Hand-over after the visit to the numismatic society

The society wants a table-top coin cabinet with shallow trays for its reading rooms. Sister societies would order the same one, so plan on 50 a year, built to order. It is a premium piece that must look at home among old, dark, polished furniture.

**What it holds.** At least 1,800 coins, lying flat, each in its own place. Coins run up to 30 mm across, 4 mm thick and 12 g on average. Members take a whole tray to the lamp. Half drawn and full, a tray may droop 2 mm at most.

**Where it lives.** By day it stands on a table, with 750 mm free at either side. Papers and loose coins lie in front, so nothing may swing or drop open over them. At night it goes into a cupboard 780 mm wide, 500 mm deep and 280 mm high, handles and knobs included.

**Carrying.** Two people carry it full. Empty, it should weigh no more than 22 kg. Each handle must bear 500 N without breaking. In the van it may be stood on either end, and the front must stay shut.

**Use.** Many members are elderly: opening or closing the front should never take more than 15 N. The closed front must keep dust out. No lock is asked for.

**Surroundings.** Heated rooms, 35 to 65 % relative humidity over the year. Nothing near the coins may give off vapours that tarnish silver or copper.

**Our side.** We are a small cabinet shop. At this number, moulds for wooden or turned pieces will not pay, and there is no time to fit each tray by hand to its own place.

# The design

**Cells first, then the case**

A 30 mm coin needs room for fingertips, so I aim at cells of about 33 mm. Eight across and ten deep make 80 to a tray, and 1,800 coins need 23 trays. Two banks have places for 26, but the weight allows only these 23: 12 on the left and 11 on the right, with the lowest places empty. At 12 g a coin, a full tray carries 0.96 kg.

One bank of full-width trays would save the partition. But such a tray would be about 620 wide and only 386 deep, and a drawer wider than its guides are long tends to jam. Two banks give trays 303 wide and 386 deep, and half the load to lift out.

The height of a tray adds up from below: 3 mm of lip, a 3 mm floor, 1 mm of felt, 7 mm of divider and 1.5 mm free, together 15.5. At a pitch of 16.4 neighbours clear each other by 0.9, and thirteen take 212.3 of the 214 mm inside. With 18 mm boards the case is 250 high, 660 wide and 430 deep.

Trays could rest on shelves. Thirteen places a bank need 24 shelves, and in 4 mm plywood these are about 11 dm³, some 7 kg. The weight limit rules that out. So each tray hangs by a groove in each side on a maple runner, 4 mm thick and standing out 3.5. The groove is 4.5 high. Half drawn, the tray has about 190 mm still on the runner and 196 outside, so the 0.5 mm of play lets the front drop 0.5 x 196 / 190 = 0.5 mm. All runners are one length and all trays one size, so any tray fits any place.

**A front that sweeps nothing**

Hinged doors and a drop front both sweep the papers. Two overlapping sliding doors would fit the depth, but they need a second pair of grooves, leave a gap between them for dust, and the rear one can have no standing knob. I choose one door that slides out to the right. After 316 mm the left bank is free. After 640 mm the door comes out and is laid aside, which frees the right bank. The price is plain: the right bank needs the door taken right out.

The door is a 12 mm walnut-faced plywood panel, lapped 10 mm onto a mahogany frame. The frame's rear half forms tongues 6 thick and 7 long, in grooves 6.5 wide. The lower tongue carries the weight. The upper one has 1 mm of headroom, and the face clears the boards by 1.5, so a tipping door bears on its tongue. The leading tongue is half round and enters an upright groove in the left end. At the other edge a closing strip fills the notched corner of the case and covers both groove mouths. Behind it 1.25 mm would stay open towards the case end, or 1 to 1.5 with the tongues' play, so a strip of undyed polyester felt, 4 wide and 1.5 thick, is glued to its back.

The door weighs about 1.1 kg and slides with 0.3 x 11 = 3.3 N. A bought ball catch sits in the top groove and drops into a notch 1 mm deep in the top rail. On the case's right end the door's 11 N would pull it open. To hold it there with some margin, the spring would have to give about 8 N where the notch's flank is steepest, 41 degrees. With friction that is 8 x 1.6 = 13 N, plus 2 N of added rubbing and 3 N from the door's weight: about 18 N to open, and 19 to shut. That is too stiff for elderly hands, so the spring has half the force, about 4 N. The door then opens with 15 / 2 + 3 = 10.5 N and shuts with (19 - 3) / 2 + 3 = 11 N. In the van, end pads are to hold it.

**Boards that must not move**

Over the year's humidity a solid board 430 wide could change by about 1 %, or 4 mm, and the 383 mm runners glued across its grain would not follow. So the case is plywood with mahogany faces, lipped with 3 mm of solid mahogany. The upper corners are rebated mitres, so no plies show at the ends; the bottom sits in rebates. The 15 mm partition and the 6 mm back have tongues routed to thickness from the machine table, so they fit their housings however the sheet varies.

The plywood inside is sealed with water-based acrylic. Inside the trays the solid wood stays bare, the liner is undyed polyester, and there is no oak.

**Handles for 500 N**

Full, with the 23 trays that the weight allows, the cabinet weighs about 21.6 + 22 = 44 kg, or 214 N a handle. The 500 N rating governs. A fixed grip with finger room would stand out further all the time, so I use a drop bail. Plates and hanging bails, with their heels, bring the width to 700.

Lifted, the bail stops at about 92 degrees, when a heel on each leg meets the plate. That leaves 32 mm for fingers between grip and end. Each post takes 250 N, with the grip 28.5 from the pivot and the heel bearing at 10.1, so the heel pries with 250 x 28.5 / 10.1 = 705 N. With the lift, the pin sees 748 N at about 3.1 mm from its root: 748 x 3.1 / 27 mm³ = 86 MPa on a 6.5 mm pin, against a proof stress of about 130 for cast tin bronze. Just below the heel, the 8 mm leg sees 250 x 19.5 / 50 mm³ = 97 MPa. Post and plate are one casting, so the post cannot turn. Two M4 screws a plate run into T-nuts with 15 mm flanges, sunk below the runners. Even if one T-nut took all 705 N, the wood under its 153 mm² would see 4.6 MPa.

**Making fifty**

- Case boards, back and door panel are routed from sheet, with joints cut from the inner face wherever possible. Stopped housings end round, as the cutter leaves them.
- Lippings, runners, facings and tray backs are sawn strips; the right front lipping is also rebated, like the end that it covers. Rails, stile and batten are sawn, then routed on both faces.
- Tray sides and fronts are maple, with grooves that run right through. A 2 mm mahogany facing hides the joints and groove ends; one facing is of a paler cut.
- Dividers are 3 mm spruce, slotted to half their height in packs.
- Floors are sawn from 3 mm plywood, and their 3.4 mm grooves take a thick sheet. The felt is blanked on a steel-rule die; the door's felt strip is cut with a knife.
- Knobs are turned from brass bar. Bails and plates are investment cast, where a wax die is worth its cost for the shape.
- End pads are cut from 40 mm polyethylene foam.
- Bought: ball catch, T-nuts, M3 inserts, screws, washer and lock nut, and the straps for the pads.

**Putting it together**

T-nuts go into the ends first, then the runners, because some runners cross the nuts. Handles are screwed on while the ends are loose. The partition stands in the bottom, the back drops in, both ends come on, and the top closes the box with its catch fitted. The right front lipping is already on its end; the others follow. Each tray's front and sides are glued, its floor slides in from the rear, and back and felt are added. Its grid is slotted together dry and dropped in whole; facing and knob come last. Trays slide in, and the finished door, with its felt strip glued on, goes in last from the right.

**Against the brief**

- 1,800 coins: met, 1,840 places in the 23 trays that the weight allows.
- 30 mm by 4 mm coins: met; cells are 33.25 by 33.3 and 7 deep.
- A tray taken to the lamp: met; it slides right out, in either bank.
- Look: polished mahogany and walnut with darkened handles; the society has to judge it.
- Cupboard: met; 700 wide, 451 deep over the door knob, 250 high.
- 750 mm beside it: met; the door needs 640, on the right.
- The front neither swings nor drops over the papers: met.
- Droop of 2 mm: met, 0.5 from play and about 0.3 from the sides' bending under the load, together 0.8 at half way. It grows further out, and there is no outward stop, so the other hand must take the tray.
- 22 kg empty: not shown yet; the estimate is 21.6. Trays in all 26 places would bring it to 22.8. Three of them, at 0.4 kg each, are left out: 22.8 - 3 x 0.4 = 21.6 kg, and 23 x 80 = 1,840 places remain. The empty places are the lowest, as coins under them would have the most room to fall from their cells when the case stands on end. Even under a tray, 16.4 + 3 - 14 = 5.4 mm stays open above the dividers, and a 4 mm coin can pass. A sheet to hold the coins down has to be worked out, within the weight, unless the society agrees to move them separately. With 0.4 kg to spare on an estimate, the first cabinet has to be weighed. If it is too heavy, the case needs lighter plywood, since 22 trays would hold only 1,760 coins.
- 500 N a handle: to be tested. Pin and leg have margin, but I expect small spots at the eye's rim and the heel to reach the proof stress and bed in. Posts and heels look stout as a result.
- 15 N at the front: met over most of the travel. At the catch the door takes 11 N, which leaves 4 N for the rubbing of the felt strip, to be tested with it fitted. Missed in the last 120 mm before the door comes out, where its overhang levers the tongues against the grooves unless the other hand bears it. For these I ask the society: may we count on the second hand? If not, a support that bears the door there has to be worked out.
- Shut on either end: to be tested, with the end pads on. The catch holds only 15 / 2 = 7.5 N against 11, so on its bare right end the case would lose the door. The handles project 20 mm at mid-height, so the end must stand on packing beside them, and 21.6 + 22 = 44 kg on loose blocks can topple. So two end pads go with each cabinet. They are of 40 mm foam, 430 x 250 like the ends, cut out round the handle, and held by two webbing straps that run over top and bottom. They carry the case, and the right one covers the closing strip's edge and keeps the door in. On end the case is 740 high on a base of 250, so it must also be lashed to the van's side; a line on each pad says so.
- Dust: to be tested. Three edges run in grooves, and at the right the felt strip behind the closing strip fills the 1.25 mm between door and case end, at the cost of a little rubbing as the door shuts.
- Humidity: plywood boards answer it; the sliding fits are to be tested over a season.
- Vapours: sealer, felt and woods are chosen for it; to be tested with silver and copper strips.
- No fitting of trays by hand: met by the layout; all trays are one size, with 1.5 mm of side play in the bay.
- Cost: not costed.

The model that follows shows the cabinet as it stands on the table; the end pads and their straps are not drawn yet. It has no support for the door in the last 120 mm and nothing to hold the coins down on end, and I hold back its release for the society's answers on the second hand and on moving the coins.

design.py (build123d, millimetres) builds the pieces and their assembly, and ends with product, the parts list, where each made piece names the folder of its shop programs. Its other words: bodies: what moves as one, the first standing still; joins: how the copies of a body hold; joints: a tree, each at 0 in the pose drawn; after: joints that move first; holds_by: the pair that keeps a setting, or hand, or load; stops: copies that meet at the end of a range; followers: pushed along until they touch; order: each copy with the way it comes from, and how far; show: about six seconds of the product at work; comes_out: pulls right out; carries: the load of its use; yearly: how many are made in a year; spec: the ratings, loads, sizes and flows of such a product.

FILE: design.py
"""Coin cabinet: two banks of divided trays, 23 in all, behind one sliding door."""
from math import asin, atan2, degrees, hypot

from build123d import *


# Case, of mahogany-faced plywood, lipped with solid mahogany at front and rear
WIDTH, DEPTH, HEIGHT = 660, 430, 250
BOARD = 18
PARTITION, LIPPING = 15, 3  # thicknesses
FIT = 0.2  # room for glue
PLAY = 0.5  # wood running on wood
LAP = 9  # corner rebates, mitred at the top
LAND, NOTCH_R = 0.2, 2  # a mitre's blunt tip, the corner of the top's notch
HOUSING, HOUSING_R = 6, 3  # depth for partition and back, corner radius
BACK, BACK_INSET = 6, 8
BACK_TONGUE, PARTITION_TONGUE = 4, 12  # routed to size, so that a thick or thin sheet fits its housing
INNER_W, INNER_H = WIDTH - 2 * BOARD, HEIGHT - 2 * BOARD
BAY = (INNER_W - PARTITION) / 2
BAY_FRONT, BAY_REAR = 30, DEPTH - BACK_INSET - BACK
PARTITION_FRONT, BOARD_REAR = BAY_FRONT + LIPPING, DEPTH - LIPPING
TONGUE_OFFSET = (PARTITION - PARTITION_TONGUE) / 2  # the tongue is flush with the partition's left face
BOTTOM_L, TRACK_L = WIDTH - 2 * LAP, WIDTH - BOARD - LAP
BACK_W, BACK_H = INNER_W + 2 * (HOUSING - FIT), INNER_H + 2 * HOUSING - FIT

# Door: a walnut-faced plywood panel, lapped on a mahogany frame whose rails and stile form the tongues
DOOR, TONGUE = 12, 6  # thicknesses
TONGUE_L = 7
NOSE = TONGUE / 2  # the leading tongue is half round, and finds its track
TRACK_Y, TRACK_W = 7, TONGUE + PLAY
END_TRACK_W = TRACK_W + 2 * PLAY  # wider, so that the leading tongue finds it
LEAD_IN = 4  # on the corners of the leading tongue
HEADROOM = 1  # above the upper tongue
TOP_TRACK, END_TRACK = TONGUE_L + HEADROOM, TONGUE_L + PLAY  # depths of the grooves
RIGHT_FRONT = TRACK_Y + TRACK_W + 2 * PLAY  # the right end stops behind the track
DOOR_H, FACE_H = INNER_H + 2 * TONGUE_L, INNER_H - 2 * (HEADROOM + PLAY)  # when the door tips, its tongue bears and its face stays clear
DOOR_Y = TRACK_Y + PLAY / 2 + TONGUE - DOOR
BATTEN = 41
DOOR_LAP = 10  # the frame reaches so far behind the panel
DOOR_W = TRACK_L + PLAY
RIB = 2  # of the frame; it covers the panel's plies, and the veneer stops at it
PANEL_W, PANEL_H = DOOR_W - BATTEN - RIB, FACE_H - 2 * RIB
LAP_H = PANEL_H - 2 * DOOR_LAP  # between the rails
STRIP, STRIP_R = LAP - PLAY, 1.5  # the closing strip fills the case's notched corner and covers both groove mouths
STRIP_LOW = BOARD - TONGUE_L  # it ends level with the lower tongue, well clear of the table
FELT_W, FELT_T = 4, RIGHT_FRONT - DOOR - DOOR_Y  # behind the closing strip, against dust; 1.5 thick, drawn as pressed in the gap
FELT_L = HEIGHT - BOARD + TOP_TRACK - STRIP_LOW  # up to the top of the upper groove
STRIP_SCREW, STRIP_SCREW_PITCH = (2.5, 25), 160
# A ball catch in the top track drops into a notch of the shut door, and bears on it for the last 25 mm only
CATCH_D, CATCH_L, CATCH_BALL, CATCH_STROKE = 6, 7, 5, 1.6
CATCH_X = 20  # from the left end
CATCH_HOLE, CATCH_SUNK = CATCH_D + FIT / 2, CATCH_L - HEADROOM / 2
DETENT_R, DETENT = 4, 1  # radius and depth of the notch
DOOR_OPEN = 316

# Trays; the right bank is like the left, with one tray fewer
PLACES, PITCH = 13, 16.4  # in each bank
TRAYS = 12, 11  # left and right; the lowest places stay empty, to save weight
TRAY_W, TRAY_H = BAY - 1.5, 15.5
FACING, RAIL, SIDE = 2, 12, 8  # the facing covers the corner joints and the ends of the grooves
SIDE_L = BAY_REAR - BAY_FRONT - FACING
REBATE = 2.5  # corner rebates and the groove for the bottom
FLOOR, FLOOR_Z = 3, 3
FLOOR_GROOVE = FLOOR + 0.4  # takes the thickest 3 mm sheet of EN 315
LINER = 1  # undyed polyester felt under the grid, on which the coins lie
DIVIDER, DIVIDER_H = 3, 7
COLUMNS = 8
ROWS = 10
FIELD_W, FIELD_L = TRAY_W - 2 * SIDE, SIDE_L - 2 * RAIL
COLUMN_PITCH, ROW_PITCH = (FIELD_W + DIVIDER) / COLUMNS, (FIELD_L + DIVIDER) / ROWS
RAIL_L = FIELD_W + 2 * REBATE
FLOOR_W, FLOOR_L = RAIL_L - 2 * FIT, SIDE_L - RAIL + REBATE
RUNNER_H, RUNNER_IN, RUNNER_OUT = 4, 3, 3.5  # thickness, let in, standing out
RUNNER_L = BAY_REAR - PARTITION_FRONT
GUIDE_TOP, GUIDE_W = TRAY_H - 4, RUNNER_H + PLAY  # the groove in a tray's side
RUNNER_Z = HEIGHT / 2 - TRAY_H / 2 + GUIDE_TOP - RUNNER_H / 2  # the middle one
DRAWN = {2: 78, 4: 99}
PALE = 7  # the tray with the paler facing

# Threaded shanks (diameter, length, pitch), and their holes
M3_SHANK, M4_SHANK = (3, 7.5, 0.5), (4, 11.5, 0.7)
INSERT_D, INSERT_L = 5, 6  # a knurled M3 insert, glued in the tray's front and shut in by the facing
M3_CLEAR, INSERT_HOLE, INSERT_HOLE_L = 3.4, INSERT_D + FIT / 2, INSERT_L + PLAY
M4_CLEAR, M4_WASHER, M4_SINK, M4_SINK_L = 4.5, 0.8, 12, 7.2  # for ISO 7089 washer and ISO 10511 lock nut

# Knobs: a cove between foot and head, and a face of rings, each (diameter, height, edge radius)
TRAY_KNOB = dict(foot=1, neck=4, cove=1.5, rings=[(10, 7.2, 0.4), (3.5, 8, 0.5)], shank=M3_SHANK)
RING_D, RING_R, RING_SUNK = 6, 1, 0.7  # the round groove between a tray knob's rim and its boss
DOOR_KNOB = dict(foot=4, neck=8, cove=4, rings=[(26, 17, 1), (22, 18, 0.8), (17, 19, 0.8), (12, 20, 0.8), (6, 22.5, 2)], shank=M4_SHANK)

# Handles; the right one is like the left
POST_PITCH, POST_D, POST_H, POST_ROOT = 90, 13, 13, 0.8
PLATE, PLATE_W, PLATE_H, PLATE_TIP = 4, 24, 46, 3
PLATE_SCREW, PLATE_SCREW_PITCH = (4, 16, 0.7), 26
PLATE_CLEAR, PLATE_HEAD = 4.3, 7.5  # for a DIN 963 M4 screw
TEE_D, TEE_L, TEE_FLANGE, TEE_FLANGE_T = 5.5, 8, 15, 1  # an M4 T-nut's barrel and flange
TEE_SINK, TEE_SINK_L = TEE_FLANGE + 1, RUNNER_IN + TEE_FLANGE_T + PLAY  # it lies deeper than the runners
TEE_HOLE_L = TEE_SINK_L + TEE_L + PLAY
BAIL_DROP, BAIL_BEND = 28.5, 20
BOW = [8, 8, 7.5, 8, 9, 9.6, 10.2]  # diameters at even steps, from a hub to the swelling under the fingers
HUB_D, HUB_W = 9, 9
HEEL, HEEL_TIP, HEEL_DROP, HEEL_R = 11, 3, 9, 0.8
EYE_D, EYE_L, PIVOT_D, PIVOT_L = 6.9, 7, 6.5, 6
PIVOT_OUT = HUB_D / 2 + 0.3  # from the plate
LEG_Y = (POST_PITCH - POST_D - HUB_W - PLAY) / 2

FROM_Y = (Align.CENTER, Align.MIN)
FROM_X = (Align.MIN, Align.CENTER)
STANDING = (Align.CENTER, Align.MIN, Align.MIN)
HANGING = (Align.CENTER, Align.CENTER, Align.MAX)


def row(count, pitch, middle=0):
    return [middle + (i - (count - 1) / 2) * pitch for i in range(count)]


BANK_XS = row(2, BAY + PARTITION)
RUNNER_ZS = row(PLACES, PITCH, RUNNER_Z)
TEE_NUTS = [(y, z) for y in row(2, POST_PITCH, DEPTH / 2) for z in row(2, PLATE_SCREW_PITCH, HEIGHT / 2)]
STRIP_CLEAR, STRIP_SINK = STRIP_SCREW[0] + FIT, 2 * STRIP_SCREW[0]
BATTEN_PILOT, BATTEN_PILOT_L = 0.7 * STRIP_SCREW[0], STRIP_SCREW[1] - STRIP + 1


# The boards of the case lie with their inner face on z = 0.
def lying_board(length, track, hand):
    """Top or bottom, with the door's track, the back's groove and the partition's housing. hand: the way to the right end."""
    with BuildPart() as board:
        with BuildSketch(), Locations((0, LIPPING)):
            Rectangle(length, BOARD_REAR - LIPPING, align=FROM_Y)
        extrude(amount=-BOARD)
        with BuildSketch(), Locations((0, TRACK_Y)):
            Rectangle(length, TRACK_W, align=FROM_Y)
        extrude(amount=-track, mode=Mode.SUBTRACT)
        with BuildSketch():
            with Locations((0, BAY_REAR)):
                Rectangle(length, BACK_TONGUE + FIT, align=FROM_Y)
            with Locations((-hand * TONGUE_OFFSET, BAY_FRONT)):
                RectangleRounded(PARTITION_TONGUE + FIT, BAY_REAR + BACK_TONGUE - BAY_FRONT, HOUSING_R, align=FROM_Y)
        extrude(amount=-HOUSING, mode=Mode.SUBTRACT)
    return board.part


def make_bottom():
    return lying_board(BOTTOM_L, TONGUE_L, 1)


def make_top():
    with BuildPart() as top:
        add(lying_board(WIDTH - 2 * LAND, TOP_TRACK, -1))
        with BuildSketch(Plane.XZ):  # rebated mitres
            edge, shoulder = WIDTH / 2, BOTTOM_L / 2
            Polygon((shoulder, 0), (shoulder, LAP - BOARD), (edge, -BOARD), (edge, 0), align=None)
            mirror(about=Plane.YZ)
        extrude(amount=-DEPTH, mode=Mode.SUBTRACT)
        with BuildSketch(), Locations((-BOTTOM_L / 2, RIGHT_FRONT)):  # notch for the closing strip
            RectangleRounded(2 * LAP, RIGHT_FRONT, NOTCH_R, align=Align.MAX)
        extrude(amount=-BOARD, mode=Mode.SUBTRACT)
        with Locations((INNER_W / 2 - CATCH_X, TRACK_Y + TRACK_W / 2, -TOP_TRACK)):
            Hole(CATCH_HOLE / 2, CATCH_SUNK)
    return top.part


def end_section(front, rear):
    """An end's section, x from front to rear and y up: a rebate below, a rebated mitre above."""
    with BuildPart() as section:
        with BuildSketch(Plane.YZ.offset(front)):
            Polygon((0, -BOARD), (HEIGHT - LAND, -BOARD), (HEIGHT - LAND, LAND - BOARD), (HEIGHT - LAP, LAP - BOARD),
                    (HEIGHT - BOARD, LAP - BOARD), (HEIGHT - BOARD, 0), (BOARD, 0), (BOARD, LAP - BOARD), (0, LAP - BOARD), align=None)
        extrude(amount=rear - front)
    return section.part


def end_board(front):
    with BuildPart() as end:
        add(end_section(front, BOARD_REAR))
        with BuildSketch(), Locations((BAY_REAR, 0)):
            Rectangle(BACK_TONGUE + FIT, HEIGHT, align=Align.MIN)
        extrude(amount=-HOUSING, mode=Mode.SUBTRACT)
        with BuildSketch(), Locations([(PARTITION_FRONT + RUNNER_L / 2, z) for z in RUNNER_ZS]):
            SlotCenterToCenter(RUNNER_L, RUNNER_H + FIT)
        extrude(amount=-RUNNER_IN, mode=Mode.SUBTRACT)
        with Locations(TEE_NUTS):
            CounterBoreHole(PLATE_CLEAR / 2, TEE_SINK / 2, TEE_SINK_L)
            Hole(TEE_D / 2, TEE_HOLE_L)
    return end.part


def make_left_end():
    with BuildPart() as end:
        add(end_board(LIPPING))
        with BuildSketch(), Locations((TRACK_Y + TRACK_W / 2, 0)):  # takes the door's leading tongue
            Rectangle(END_TRACK_W, HEIGHT, align=FROM_Y)
        extrude(amount=-END_TRACK, mode=Mode.SUBTRACT)
    return end.part


def make_right_end():
    return mirror(end_board(RIGHT_FRONT + LIPPING), about=Plane.YZ)


def make_partition():
    with BuildPart() as partition:
        with BuildSketch(), Locations((PARTITION_FRONT, HEIGHT / 2)):
            Rectangle(RUNNER_L, INNER_H, align=FROM_X)
        extrude(amount=-PARTITION)
        with BuildSketch(Plane.XY.offset(-PARTITION)), Locations((PARTITION_FRONT, HEIGHT / 2)):
            Rectangle(RUNNER_L, INNER_H + 2 * (HOUSING - PLAY), align=FROM_X)
        extrude(amount=PARTITION_TONGUE)
        with BuildSketch(Plane.XY, Plane.XY.offset(RUNNER_IN - PARTITION)), Locations([(PARTITION_FRONT, z) for z in RUNNER_ZS]):
            Rectangle(RUNNER_L, RUNNER_H + FIT, align=FROM_X)
        extrude(amount=-RUNNER_IN, mode=Mode.SUBTRACT)
    return partition.part


def plain(x, y, z):
    """A sawn strip or panel, centred in x."""
    with BuildPart() as strip:
        Box(x, y, z, align=STANDING)
    return strip.part


def rebated_panel(width, height, thickness, tongue, lap):
    """Its flat face lies on z = 0; a rebate all round leaves a tongue that goes lap deep into its seat."""
    with BuildPart() as panel:
        with BuildSketch():
            Rectangle(width, height)
        extrude(amount=-tongue)
        with BuildSketch():
            Rectangle(width - 2 * (lap + FIT), height - 2 * (lap + FIT))
        extrude(amount=-thickness)
    return panel.part


def make_back():
    return rebated_panel(BACK_W, BACK_H, BACK, BACK_TONGUE, HOUSING)


def make_long_lipping():
    return plain(TRACK_L, LIPPING, BOARD)


def make_rear_lipping():
    return plain(INNER_W, LIPPING, BOARD)


def make_right_lipping():
    return end_section(0, LIPPING)


def make_end_lipping():
    return plain(BOARD, LIPPING, HEIGHT)


def make_partition_lipping():
    return plain(PARTITION, LIPPING, INNER_H)


def make_runner():
    """Its round ends lead a tray's groove on."""
    with BuildPart() as runner:
        with BuildSketch():
            SlotOverall(RUNNER_L, RUNNER_H)
        extrude(amount=-RUNNER_IN - RUNNER_OUT)
    return runner.part


# The door's pieces lie with their face on z = 0; x runs from the leading shoulder of rails and stile.
def make_door_panel():
    return rebated_panel(PANEL_W, PANEL_H, DOOR, DOOR - TONGUE, DOOR_LAP)


def tongue_strip(right, low, high):
    """The rear half of a rail or the stile, with its half-round nose."""
    with BuildPart() as strip:
        with BuildSketch(Plane.XZ.offset(-low)), Locations((NOSE - TONGUE_L, NOSE - DOOR)):
            Circle(NOSE)
            Rectangle(right + TONGUE_L - NOSE, TONGUE, align=FROM_X)
        extrude(amount=low - high)
    return strip.part


def door_rail():
    with BuildPart() as rail:
        add(tongue_strip(DOOR_W, LAP_H / 2, DOOR_H / 2))
        with BuildSketch(), Locations((0, PANEL_H / 2)):
            Rectangle(DOOR_W, RIB, align=Align.MIN)
        extrude(amount=TONGUE - DOOR)
        with BuildSketch(), Locations((-TONGUE_L, DOOR_H / 2)):
            Polygon((0, 0), (0, -LEAD_IN), (LEAD_IN, 0), align=None)
        extrude(amount=-DOOR, mode=Mode.SUBTRACT)
    return rail.part


def make_top_rail():
    with BuildPart() as rail:
        add(door_rail())
        with Locations((CATCH_X, DOOR_H / 2 + DETENT_R - DETENT)):
            Hole(DETENT_R)
    return rail.part


def make_bottom_rail():
    return mirror(door_rail(), about=Plane.XZ)


def make_door_stile():
    with BuildPart() as stile:
        add(tongue_strip(RIB + DOOR_LAP, -LAP_H / 2, LAP_H / 2))
        with BuildSketch():
            Rectangle(RIB, PANEL_H, align=FROM_X)
        extrude(amount=TONGUE - DOOR)
    return stile.part


def make_door_batten():
    with BuildPart() as batten:
        with BuildSketch(Plane.XY.offset(-DOOR)), Locations((-DOOR_LAP, 0)):
            Rectangle(DOOR_LAP + BATTEN, LAP_H, align=FROM_X)
        extrude(amount=TONGUE)
        with BuildSketch():
            Rectangle(BATTEN, PANEL_H, align=FROM_X)
        extrude(amount=TONGUE - DOOR)
        with Locations(Location((BATTEN / 2, 0, -DOOR), (180, 0, 0))):
            CounterBoreHole(M4_CLEAR / 2, M4_SINK / 2, M4_SINK_L)
        with BuildSketch(Plane.YZ.offset(BATTEN)), Locations([(y, -DOOR / 2) for y in row(2, STRIP_SCREW_PITCH)]):
            Circle(BATTEN_PILOT / 2)
        extrude(amount=-BATTEN_PILOT_L, mode=Mode.SUBTRACT)
    return batten.part


def make_closing_strip():
    with BuildPart() as strip:
        with BuildSketch(Plane.XY.offset(STRIP_LOW)):
            RectangleRounded(STRIP, DOOR + DOOR_Y, STRIP_R, align=Align.MIN)
        extrude(amount=HEIGHT - STRIP_LOW)
        with Locations(Plane.YZ.offset(STRIP)), Locations([(DOOR_Y + DOOR / 2, z) for z in row(2, STRIP_SCREW_PITCH, HEIGHT / 2)]):
            CounterSinkHole(STRIP_CLEAR / 2, STRIP_SINK / 2, counter_sink_angle=90)
    return strip.part


def make_felt_strip():
    return plain(FELT_W, FELT_T, FELT_L)


# A tray's pieces stand as they do in the tray.
def make_tray_side():
    with BuildPart() as side:
        with BuildSketch(Plane.XZ):
            Rectangle(SIDE, TRAY_H, align=Align.MIN)
            with Locations((0, GUIDE_TOP - GUIDE_W)):
                Rectangle(RUNNER_OUT, GUIDE_W, align=Align.MIN, mode=Mode.SUBTRACT)
            with Locations((SIDE - REBATE, FLOOR_Z)):
                Rectangle(REBATE, FLOOR_GROOVE, align=Align.MIN, mode=Mode.SUBTRACT)
        extrude(amount=SIDE_L / 2, both=True)
        with BuildSketch(), Locations([(SIDE - REBATE, y) for y in row(2, SIDE_L - RAIL)]):
            Rectangle(REBATE, RAIL, align=FROM_X)
        extrude(amount=TRAY_H, mode=Mode.SUBTRACT)
    return side.part


def make_tray_front():
    with BuildPart() as front:
        with BuildSketch(Plane.YZ):
            Rectangle(RAIL, TRAY_H, align=Align.MIN)
            with Locations((RAIL - REBATE, FLOOR_Z)):
                Rectangle(REBATE, FLOOR_GROOVE, align=Align.MIN, mode=Mode.SUBTRACT)
        extrude(amount=RAIL_L / 2, both=True)
        with Locations(Plane.XZ), Locations((0, TRAY_H / 2)):
            Hole(INSERT_HOLE / 2, INSERT_HOLE_L)
    return front.part


def make_tray_facing():
    with BuildPart() as facing:
        Box(TRAY_W, FACING, TRAY_H, align=STANDING)
        with Locations(Plane.XZ), Locations((0, TRAY_H / 2)):
            Hole(M3_CLEAR / 2)
    return facing.part


def make_tray_back():
    return plain(RAIL_L, RAIL, LINER + DIVIDER_H)


def make_tray_bottom():
    return plain(FLOOR_W, FLOOR_L, FLOOR)


def make_tray_liner():
    return plain(FIELD_W - 2 * FIT, FIELD_L - 2 * FIT, LINER)


def divider(length, cells, pitch):
    """A strip along x, slotted from above to half its height."""
    with BuildPart() as strip:
        with BuildSketch(Plane.XZ):
            Rectangle(length - FIT, DIVIDER_H)
            with GridLocations(pitch, 0, cells - 1, 1):
                Rectangle(DIVIDER + FIT, DIVIDER_H / 2, align=FROM_Y, mode=Mode.SUBTRACT)
        extrude(amount=DIVIDER / 2, both=True)
    return strip.part


def make_long_divider():
    return divider(FIELD_L, ROWS, ROW_PITCH)


def make_cross_divider():
    return divider(FIELD_W, COLUMNS, COLUMN_PITCH)


def knob_profile(foot, neck, cove, rings, shank):
    """Corners (radius, z, rounding) of a knob's back, from the shank's tip, and of its face, before the cove is cut."""
    base, under, (head, _, edge) = neck / 2 + cove, foot + 2 * cove, rings[0]
    d, length, pitch = shank
    lead = 0.7 * pitch
    back = [(0, -length, 0), (d / 2 - lead, -length, 0), (d / 2, lead - length, 0), (d / 2, 0, 0), (base, 0, 0), (base, under, 0), (head / 2, under, edge)]
    inner = [d for d, _, _ in rings[1:]] + [0]
    return back, [corner for (d, z, r), next_d in zip(rings, inner) for corner in ((d / 2, z, r), (next_d / 2, z, 0))]


def knob(sizes):
    corners = sum(knob_profile(**sizes), [])
    with BuildPart() as turned:
        with BuildSketch(Plane.XZ) as profile:
            Polygon([(r, z) for r, z, _ in corners], align=None)
            for r, z, rounding in corners:
                if rounding:
                    fillet(profile.vertices().sort_by_distance((r, z))[0], rounding)
            with Locations((sizes["neck"] / 2 + sizes["cove"], sizes["foot"] + sizes["cove"])):
                Circle(sizes["cove"], mode=Mode.SUBTRACT)
        revolve(axis=Axis.Z)
    return turned.part


def make_tray_knob():
    with BuildPart() as ringed:
        add(knob(TRAY_KNOB))
        with Locations((0, 0, TRAY_KNOB["rings"][0][1] + RING_R - RING_SUNK)):
            Torus(RING_D / 2, RING_R, mode=Mode.SUBTRACT)
    return ringed.part


def make_door_knob():
    return knob(DOOR_KNOB)

def plate_casting(thickness):
    """The plate with its domed post, before it is drilled."""
    with BuildPart() as plate:
        with BuildSketch() as outline:
            with BuildLine():
                ThreePointArc((0, -PLATE_H / 2), (PLATE_W / 2, 0), (0, PLATE_H / 2))
                mirror(about=Plane.YZ)
            make_face()
            fillet(outline.vertices(), PLATE_TIP)
        extrude(amount=-thickness)
        with BuildSketch(Plane.XZ):
            with BuildLine():
                Polyline((0, POST_H), (0, 0), (POST_D / 2, 0), (POST_D / 2, POST_H - POST_D / 2))
                CenterArc((0, POST_H - POST_D / 2), POST_D / 2, 0, 90)
            make_face()
        revolve(axis=Axis.Z)
        fillet(plate.faces().filter_by(Plane.XY).sort_by(Axis.Z)[-1].inner_wires().edges(), POST_ROOT)
    return plate.part


def make_handle_plate():
    with BuildPart() as plate:
        add(plate_casting(PLATE))
        with GridLocations(0, PLATE_SCREW_PITCH, 1, 2):
            CounterSinkHole(PLATE_CLEAR / 2, PLATE_HEAD / 2, counter_sink_angle=90)
        with Locations(Plane.YZ.offset(POST_D / 2)), Locations((0, PIVOT_OUT)):
            Hole(EYE_D / 2, EYE_L)
    return plate.part


def make_bail():
    """It hangs from the y axis, with its heels toward -x."""
    with BuildPart() as bail:
        with BuildLine(Plane.YZ) as path:
            FilletPolyline((-LEG_Y, 0), (-LEG_Y, -BAIL_DROP), (LEG_Y, -BAIL_DROP), (LEG_Y, 0), radius=BAIL_BEND)
        diameters = BOW + BOW[-2::-1]
        for k, d in enumerate(diameters):
            t = k / (len(diameters) - 1)
            with BuildSketch(Plane(path.line @ t, x_dir=(1, 0, 0), z_dir=path.line % t)):
                Circle(d / 2)
        loft()
        with BuildSketch(Plane.XZ.offset(LEG_Y), Plane.XZ.offset(-LEG_Y)) as heel:  # meets the plate when the bail is level
            hub = HUB_D / 2
            Polygon((0, hub), (-HEEL, hub), (-HEEL, hub - HEEL_TIP), (-hub / 2, -HEEL_DROP), (0, -HEEL_DROP), align=None)
            fillet(heel.vertices().group_by(Axis.X)[0], HEEL_R)
            Circle(hub)
        extrude(amount=HUB_W / 2, both=True)
        with BuildSketch(Plane.XZ.offset(LEG_Y), Plane.XZ.offset(-LEG_Y).rotated((0, 0, 180))):
            Circle(PIVOT_D / 2)
        extrude(amount=HUB_W / 2 + PIVOT_L)
    return bail.part

# Bought parts
def make_lock_nut(d, flats, body, height):
    with BuildPart() as nut:
        with BuildSketch():
            RegularPolygon(flats / 2, 6, major_radius=False)
            Circle(d / 2, mode=Mode.SUBTRACT)
        extrude(amount=body)
        with BuildSketch(Plane.XY.offset(body)):  # the collar with its nylon ring
            Circle(0.45 * flats)
            Circle(d / 2, mode=Mode.SUBTRACT)
        extrude(amount=height - body)
    return nut.part


def make_washer(bore, d, thickness):
    with BuildPart() as washer:
        with BuildSketch():
            Circle(d / 2)
            Circle(bore / 2, mode=Mode.SUBTRACT)
        extrude(amount=thickness)
    return washer.part


def slotted_screw(d, length, head, tip, point):
    with BuildPart() as screw:
        with BuildSketch(Plane.XZ):
            Polygon((0, 0), (0, -length), (tip / 2, -length), (d / 2, point - length), (d / 2, (d - head) / 2), (head / 2, 0), align=None)
        revolve(axis=Axis.Z)
        Box(d / 4, head, d / 2, mode=Mode.SUBTRACT)
    return screw.part


def make_strip_screw():
    d, length = STRIP_SCREW
    return slotted_screw(d, length, STRIP_SINK, 0.2, 1.2 * d)


def make_plate_screw():
    d, length, pitch = PLATE_SCREW
    return slotted_screw(d, length, PLATE_HEAD, d - pitch, pitch / 2)


def make_tee_nut():
    """Its flange bears on z = 0. The four prongs that bite into the wood are left off"""
    with BuildPart() as nut:
        Cylinder(TEE_FLANGE / 2, TEE_FLANGE_T, align=(Align.CENTER, Align.CENTER, Align.MIN))
        Cylinder(TEE_D / 2, TEE_L, align=HANGING)
        Hole(PLATE_SCREW[0] / 2)
    return nut.part


def make_knob_insert():
    with BuildPart() as insert:
        Cylinder(INSERT_D / 2, INSERT_L, align=HANGING)
        Hole(M3_SHANK[0] / 2)
    return insert.part


def make_ball_catch():
    """The sleeve, with its mouth on z = 0 and the room in which the ball travels."""
    with BuildPart() as sleeve:
        with BuildSketch(Plane.XZ):
            Rectangle(CATCH_D, CATCH_L, align=FROM_Y)
            with Locations((0, (CATCH_BALL - CATCH_STROKE) / 2)):
                SlotOverall(CATCH_BALL + CATCH_STROKE + 0.04, CATCH_BALL + 0.04, rotation=90, mode=Mode.SUBTRACT)
            split(bisect_by=Plane.YZ)
        revolve(axis=Axis.Z)
    return sleeve.part


def make_catch_ball():
    with BuildPart() as ball, Locations((0, 0, CATCH_BALL / 2 - CATCH_STROKE)):
        Sphere(CATCH_BALL / 2)
    return ball.part


CATCH_AT = [CATCH_X - INNER_W / 2, TRACK_Y + TRACK_W / 2, HEIGHT - BOARD + TOP_TRACK + CATCH_SUNK - CATCH_L]

if __name__ == "__main__":
    def upright(x, hand):
        """A board across the case at x, its inner face toward hand."""
        return Location(Plane((x, 0, 0), x_dir=(0, hand, 0), z_dir=(hand, 0, 0)))

    walls = [(-INNER_W / 2, 1), (-PARTITION / 2, -1), (PARTITION / 2, 1), (INNER_W / 2, -1)]
    runners = [upright(x + hand * RUNNER_OUT, hand) * Pos(hand * (PARTITION_FRONT + RUNNER_L / 2), z, 0) for x, hand in walls for z in RUNNER_ZS]
    end_lippings = [Pos(hand * (WIDTH - BOARD) / 2, y, 0) for hand, y in ((-1, 0), (-1, BOARD_REAR), (1, BOARD_REAR))]
    FORWARD, OVER = Rot(90, 0, 0), Rot(180, 0, 0)
    door = Pos(DOOR_OPEN - INNER_W / 2, DOOR_Y, HEIGHT / 2) * FORWARD
    knob_seat = door * Pos(DOOR_W - BATTEN / 2, 0, 0)
    knob_sink = knob_seat * Pos(0, 0, M4_SINK_L - DOOR) * OVER
    slots = [(x, z) for x, count in zip(BANK_XS, TRAYS) for z in row(PLACES, -PITCH, (HEIGHT - TRAY_H) / 2)[:count]]
    trays = [Pos(x, BAY_FRONT + FACING + SIDE_L / 2 - DRAWN.get(n, 0), z) for n, (x, z) in enumerate(slots, 1)]
    faces = [tray * Pos(0, -SIDE_L / 2 - FACING, 0) for tray in trays]
    grid_z = FLOOR_Z + FLOOR + LINER + DIVIDER_H / 2
    ends = [Pos(0, DEPTH / 2, HEIGHT / 2) * Rot(0, 0, a) * Pos(-WIDTH / 2 - PLATE, 0, 0) for a in (0, 180)]
    posts = [end * Location(Plane((0, y, 0), x_dir=(0, -y, 0), z_dir=(-1, 0, 0))) for end in ends for y in row(2, POST_PITCH)]
    screws = [place * Pos(0, z, 0) for place in posts for z in row(2, PLATE_SCREW_PITCH)]

    runner, long_lipping, rear_lipping, end_lipping = make_runner(), make_long_lipping(), make_rear_lipping(), make_end_lipping()
    bail, plate, plate_screw, tee_nut, strip_screw = make_bail(), make_handle_plate(), make_plate_screw(), make_tee_nut(), make_strip_screw()
    side, front, facing, back, bottom = make_tray_side(), make_tray_front(), make_tray_facing(), make_tray_back(), make_tray_bottom()
    liner, long_divider, cross_divider = make_tray_liner(), make_long_divider(), make_cross_divider()
    tray_knob, insert = make_tray_knob(), make_knob_insert()

    assembly = Compound(children=[
        Pos(0, 0, BOARD) * make_bottom(),  # Bottom-1
        Pos(0, 0, HEIGHT - BOARD) * Rot(0, 180, 0) * make_top(),  # Top-1
        upright(-INNER_W / 2, 1) * make_left_end(),  # Left end-1
        upright(INNER_W / 2, -1) * make_right_end(),  # Right end-1
        upright(PARTITION / 2, 1) * make_partition(),  # Partition-1
        Pos(0, BAY_REAR, BOARD - HOUSING + BACK_H / 2) * FORWARD * make_back(),  # Back-1
        *[Pos((BOARD - LAP) / 2, 0, z) * long_lipping for z in (0, HEIGHT - BOARD)],  # Long lipping
        *[Pos(0, BOARD_REAR, z) * rear_lipping for z in (0, HEIGHT - BOARD)],  # Rear lipping
        *[place * end_lipping for place in end_lippings],  # End lipping
        upright(INNER_W / 2, -1) * Pos(-RIGHT_FRONT - LIPPING, 0, 0) * make_right_lipping(),  # Right lipping-1
        Pos(0, BAY_FRONT, BOARD) * make_partition_lipping(),  # Partition lipping-1
        *[place * runner for place in runners],  # Runner
        Pos(*CATCH_AT) * make_ball_catch(),  # Ball catch-1
        Pos(*CATCH_AT) * make_catch_ball(),  # Catch ball-1
        door * Pos(RIB + PANEL_W / 2, 0, 0) * make_door_panel(),  # Door panel-1
        door * make_top_rail(),  # Top rail-1
        door * make_bottom_rail(),  # Bottom rail-1
        door * make_door_stile(),  # Door stile-1
        door * Pos(DOOR_W - BATTEN, 0, 0) * make_door_batten(),  # Door batten-1
        Pos(DOOR_OPEN + WIDTH / 2 - STRIP, 0, 0) * make_closing_strip(),  # Closing strip-1
        Pos(DOOR_OPEN + (WIDTH - STRIP) / 2, DOOR_Y + DOOR, STRIP_LOW) * make_felt_strip(),  # Felt strip-1
        *[door * Pos(DOOR_W + STRIP, z, -DOOR / 2) * Rot(0, 90, 0) * strip_screw for z in row(2, STRIP_SCREW_PITCH)],  # Strip screw
        knob_seat * make_door_knob(),  # Door knob-1
        knob_sink * make_washer(4.3, 9, M4_WASHER),  # Knob washer-1
        knob_sink * Pos(0, 0, M4_WASHER) * make_lock_nut(4, 7, 3.2, 5),  # Knob nut-1
        *[tray * Rot(0, 0, a) * Pos(-TRAY_W / 2, 0, 0) * side for tray in trays for a in (0, 180)],  # Tray side
        *[tray * Pos(0, -SIDE_L / 2, 0) * front for tray in trays],  # Tray front
        *[tray * Pos(0, FIELD_L / 2, FLOOR_Z + FLOOR) * back for tray in trays],  # Tray back
        *[tray * Pos(0, SIDE_L / 2 - FLOOR_L, FLOOR_Z) * bottom for tray in trays],  # Tray bottom
        *[tray * Pos(0, FIT - FIELD_L / 2, FLOOR_Z + FLOOR) * liner for tray in trays],  # Tray liner
        *[tray * Pos(0, y, grid_z) * cross_divider for tray in trays for y in row(ROWS - 1, ROW_PITCH)],  # Cross divider
        *[tray * Pos(x, 0, grid_z) * Rot(180, 0, 90) * long_divider for tray in trays for x in row(COLUMNS - 1, COLUMN_PITCH)],  # Long divider
        *[face * facing for n, face in enumerate(faces, 1) if n != PALE],  # Tray facing
        faces[PALE - 1] * facing,  # Pale facing-1
        *[face * Pos(0, FACING, TRAY_H / 2) * FORWARD * insert for face in faces],  # Knob insert
        *[face * Pos(0, 0, TRAY_H / 2) * FORWARD * tray_knob for face in faces],  # Tray knob
        *[place * plate for place in posts],  # Handle plate
        *[place * plate_screw for place in screws],  # Plate screw
        *[place * Pos(0, 0, TEE_SINK_L - BOARD - PLATE) * OVER * tee_nut for place in screws],  # Tee nut
        *[end * Pos(-PIVOT_OUT, 0, 0) * bail for end in ends],  # Bail
    ])


def made(material, finish, *names, **more):
    return {name: {"folder": name.lower().replace(" ", "_"), "material": material, "finish": finish, **more} for name in names}


def thread(d, length, pitch, start=0, male=True):
    return [{"male": male, "d": d, "pitch": pitch, "from": [0, 0, -start], "to": [0, 0, -length]}]


def copies(name, count=1, batch=1):
    """The names of the batch-th lot of count copies."""
    return [f"{name}-{(batch - 1) * count + i + 1}" for i in range(count)]


def put(names, way, travel):
    return {"put": [names] if isinstance(names, str) else names, "from": way, "travel": travel}


def glued(names, *onto):
    return [[name, other, "glue"] for name in names for other in onto]


LEFT, RIGHT, FRONT, REAR, ABOVE, BELOW = [-1, 0, 0], [1, 0, 0], [0, -1, 0], [0, 1, 0], [0, 0, 1], [0, 0, -1]
PATINA = "#54432c bronze"  # darkened bronze and bronzed steel
NUMBERS = range(1, sum(TRAYS) + 1)
WALL_RUNNERS = [copies("Runner", PLACES, n) for n in (1, 2, 3, 4)]
FRAME = ["Top rail-1", "Bottom rail-1", "Door stile-1", "Door batten-1"]
CATCH = f"ball catch {CATCH_D} x {CATCH_L}, brass sleeve, ball {CATCH_BALL}, stroke {CATCH_STROKE}, spring 3 to 6 N"
DOOR_OUT = TRACK_L + TONGUE_L - DOOR_OPEN
TRAY_OUT = BAY_REAR - PARTITION_FRONT
# The bail swings from where its legs meet the plates to where its heels do.
BAIL_IN = -6
TIP = (HEEL - HEEL_R, HUB_D / 2 - HEEL_R)
BAIL_UP = degrees(atan2(*TIP) + asin((PIVOT_OUT - HEEL_R) / hypot(*TIP)))


def tray_entries(n):
    """Copies, joins and steps of tray n. The grid is slotted together dry, spaced by its first long strip, and dropped in whole."""
    front, back, bottom, liner, knob = (f"Tray {piece}-{n}" for piece in ("front", "back", "bottom", "liner", "knob"))
    insert, facing = f"Knob insert-{n}", "Pale facing-1" if n == PALE else f"Tray facing-{n - (n > PALE)}"
    sides, cross, long = copies("Tray side", 2, n), copies("Cross divider", ROWS - 1, n), copies("Long divider", COLUMNS - 1, n)
    joins = glued([front, back, *cross], *sides) + glued([insert, facing, *long], front) + glued(long, back) + glued([front, back, *sides, liner], bottom)
    grid = {"group": f"grid {n}", "steps": [{"put": long[:1]}, put(cross, BELOW, 10), put(long[1:], ABOVE, 10)]}
    steps = [{"put": [front]}, put(insert, FRONT, 10), put(sides[0], LEFT, 10), put(sides[1], RIGHT, 10), put(bottom, REAR, SIDE_L),
             put(back, ABOVE, 20), put(liner, ABOVE, 20), grid, put(f"@grid {n}", ABOVE, 20), put(facing, FRONT, 10), put(knob, FRONT, 20)]
    return [front, back, bottom, liner, insert, knob, facing, *sides, *cross, *long], joins, steps


def end_steps(n, end, runners, outside, inside):
    """An end with its T-nuts, runners and handle."""
    plates = copies("Handle plate", 2, n)
    return [{"put": [end]}, put(copies("Tee nut", 4, n), inside, 20), put(runners, inside, 10),
            {"group": f"handle {n}", "steps": [{"put": [f"Bail-{n}"]}, put(plates[n - 1], FRONT, 15), put(plates[2 - n], REAR, 15)]},
            put(f"@handle {n}", outside, 20), put(copies("Plate screw", 4, n), outside, 20)]


tray_copies, tray_joins, tray_steps = zip(*map(tray_entries, NUMBERS))
SHUT = {f"tray {n}": -out for n, out in DRAWN.items()}

product = {
    "name": "Coin cabinet",
    "yearly": 50,
    "pieces": {
        **made("plywood", "mahogany", "Bottom", "Top", "Left end", "Right end", "Partition", "Back"),
        **made("mahogany", "mahogany", "Long lipping", "Rear lipping", "End lipping", "Right lipping", "Partition lipping",
               "Top rail", "Bottom rail", "Door stile", "Door batten", "Closing strip", "Tray facing"),
        **made("mahogany", "walnut", "Pale facing", folder="tray_facing"),  # a paler cut of mahogany
        **made("plywood", "walnut", "Door panel"),
        **made("plywood", "maple", "Tray bottom"),
        **made("felt", "#cdbf9f felt", "Tray liner", "Felt strip"),
        **made("maple", "maple", "Runner", "Tray side", "Tray front"),
        **made("spruce", "spruce", "Tray back", "Cross divider", "Long divider"),
        **made("brass C360", "brass", "Tray knob", threads=thread(*M3_SHANK, start=1)),
        **made("brass C360", "#7a6650 bronze", "Door knob", threads=thread(*M4_SHANK, start=1.4)),
        **made("phosphor bronze", PATINA, "Bail", "Handle plate"),  # cast tin bronze, darkened
        "Plate screw": {"bought": "slotted countersunk screw DIN 963 M{}x{}, 4.8, bronzed".format(*PLATE_SCREW), "material": "steel", "finish": PATINA,
                        "grams": 1.5, "threads": thread(*PLATE_SCREW, start=PLATE)},
        "Tee nut": {"bought": f"four-prong T-nut M{PLATE_SCREW[0]} x {TEE_L}", "material": "steel", "finish": "zinc steel",
                    "grams": 2, "threads": thread(PLATE_SCREW[0], TEE_L, PLATE_SCREW[2], male=False)},
        "Knob insert": {"bought": f"knurled threaded insert M3, {INSERT_D} x {INSERT_L}", "material": "brass", "finish": "brass", "grams": 0.6,
                        "threads": thread(M3_SHANK[0], INSERT_L, M3_SHANK[2], male=False)},
        "Ball catch": {"bought": CATCH, "material": "brass", "finish": "brass", "grams": 0.6},
        "Catch ball": {"bought": CATCH, "material": "stainless steel", "finish": "steel", "grams": 0.5},
        "Strip screw": {"bought": "WOOD {}x{}".format(*STRIP_SCREW), "finish": "brass"},
        "Knob washer": {"bought": "ISO7089 M4"},
        "Knob nut": {"bought": "ISO10511 M4"},
    },
    "bodies": {
        "case": ["Bottom-1"],
        "door": ["Door panel-1", *FRAME, "Closing strip-1", "Felt strip-1", *copies("Strip screw", 2), "Door knob-1", "Knob washer-1", "Knob nut-1"],
        "catch": ["Catch ball-1"], "left bail": ["Bail-1"], "right bail": ["Bail-2"],
        **{f"tray {n}": names for n, names in zip(NUMBERS, tray_copies)},
    },
    "joins": [
        *glued(["Left end-1", "Right end-1", "Partition-1", "Back-1"], "Bottom-1", "Top-1"),
        *glued(["Left end-1", "Right end-1", "Partition-1"], "Back-1"),
        *glued(["Long lipping-1", "Rear lipping-1"], "Bottom-1"), *glued(["Long lipping-2", "Rear lipping-2"], "Top-1"),
        *glued(["End lipping-1", "End lipping-2", *WALL_RUNNERS[0]], "Left end-1"),
        *glued(["Right lipping-1", "End lipping-3", *WALL_RUNNERS[3]], "Right end-1"),
        *glued(["Partition lipping-1", *WALL_RUNNERS[1], *WALL_RUNNERS[2]], "Partition-1"),
        *[[nut, end, "press"] for n, end in ((1, "Left end-1"), (2, "Right end-1")) for nut in copies("Tee nut", 4, n)],
        *glued(["Ball catch-1"], "Top-1"),
        *glued(FRAME, "Door panel-1"), *glued(["Closing strip-1"], "Door batten-1"), *glued(["Felt strip-1"], "Closing strip-1"),
        *sum(tray_joins, []),
    ],
    "joints": [
        {"name": "door", "type": "slide", "on": "case", "moves": "door", "at": [0, TRACK_Y + TRACK_W / 2, BOARD], "axis": RIGHT,
         "range": [-DOOR_OPEN, DOOR_OUT], "comes_out": True, "holds_by": ["Catch ball-1", "Top rail-1"],
         "after": SHUT},  # the trays need to be home only for shutting it
        {"name": "catch", "type": "slide", "on": "case", "moves": "catch", "at": CATCH_AT, "axis": ABOVE, "range": [0, CATCH_STROKE]},
        *[{"name": f"tray {n}", "type": "slide", "on": "case", "moves": f"tray {n}", "axis": FRONT, "comes_out": True,
           "at": [BANK_XS[n > TRAYS[0]], DEPTH / 2, RUNNER_ZS[-1 - (n - 1) % TRAYS[0]]],
           "range": [-DRAWN.get(n, 0), TRAY_OUT - DRAWN.get(n, 0)], **({"after": {"door": DOOR_OUT}} if n > TRAYS[0] else {})} for n in NUMBERS],
        *[{"name": name, "type": "hinge", "on": "case", "moves": name, "at": [-hand * (WIDTH / 2 + PLATE + PIVOT_OUT), DEPTH / 2, HEIGHT / 2],
           "axis": [0, hand, 0], "range": [BAIL_IN, BAIL_UP], "holds_by": "hand"} for name, hand in (("left bail", 1), ("right bail", -1))],
    ],
    "followers": [{"joint": "catch", "between": ["Catch ball-1", "Top rail-1"], "toward": -1}],
    "stops": [
        {"joint": "door", "at": -DOOR_OPEN, "between": ["Door stile-1", "Left end-1"]},
        *[{"joint": f"tray {n}", "at": -DRAWN.get(n, 0), "between": [f"Tray back-{n}", "Back-1"]} for n in NUMBERS],
        *[{"joint": name, "at": at, "between": pair} for at in (BAIL_IN, BAIL_UP)
          for name, pair in (("left bail", ["Bail-1", "Handle plate-1"]), ("right bail", ["Bail-2", "Handle plate-3"]))],
    ],
    "order": [
        {"put": ["Bottom-1"]},
        {"group": "partition", "steps": [{"put": ["Partition-1"]}, put(WALL_RUNNERS[1], LEFT, 10), put(WALL_RUNNERS[2], RIGHT, 10)]},
        put("@partition", ABOVE, 20), put("Back-1", ABOVE, HEIGHT),
        {"group": "left end", "steps": end_steps(1, "Left end-1", WALL_RUNNERS[0], LEFT, RIGHT)}, put("@left end", LEFT, 30),
        {"group": "right end", "steps": [*end_steps(2, "Right end-1", WALL_RUNNERS[3], RIGHT, LEFT), put("Right lipping-1", FRONT, 10)]}, put("@right end", RIGHT, 30),
        {"group": "top", "steps": [{"put": ["Top-1"]}, put(["Ball catch-1", "Catch ball-1"], BELOW, 20)]}, put("@top", ABOVE, 30),
        put(["End lipping-1", "Partition lipping-1"], FRONT, 40), put(copies("Long lipping", 2), FRONT, 10),
        put(["End lipping-2", "End lipping-3"], REAR, 10), put(copies("Rear lipping", 2), REAR, 10),
        *[step for n, steps in zip(NUMBERS, tray_steps) for step in ({"group": f"tray {n}", "steps": steps}, put(f"@tray {n}", FRONT, DEPTH))],
        {"group": "door", "steps": [
            {"put": ["Door panel-1"]}, put(FRAME[:2], REAR, 20), put("Door stile-1", LEFT, 30), put("Door batten-1", RIGHT, 60),
            put("Closing strip-1", RIGHT, 10), put(copies("Strip screw", 2), RIGHT, 30), put("Felt strip-1", REAR, 10),
            put("Door knob-1", FRONT, 20), put("Knob washer-1", REAR, 10), put("Knob nut-1", REAR, 10)]},
        put("@door", RIGHT, DOOR_OUT + 20),
    ],
    "show": [
        {"move": SHUT, "seconds": 1},
        {"move": {"door": -DOOR_OPEN}, "seconds": 1.2},
        {"move": {"left bail": 90, "right bail": 90}, "seconds": 0.6},
        {"move": {"left bail": 0, "right bail": 0}, "seconds": 0.5},
        {"move": {"door": 0}, "seconds": 1.2},
        {"move": {"tray 4": 130}, "seconds": 1},
        {"move": {"tray 4": 0, "tray 2": 0}, "seconds": 1},
    ],
    "carries": [{"on": ["Tray bottom-4"], "newtons": 10}],
    "spec": {"size": [None, None, HEIGHT], "loads": [{"joint": "left bail", "newtons": 500}]},  # both handles have this rating
}
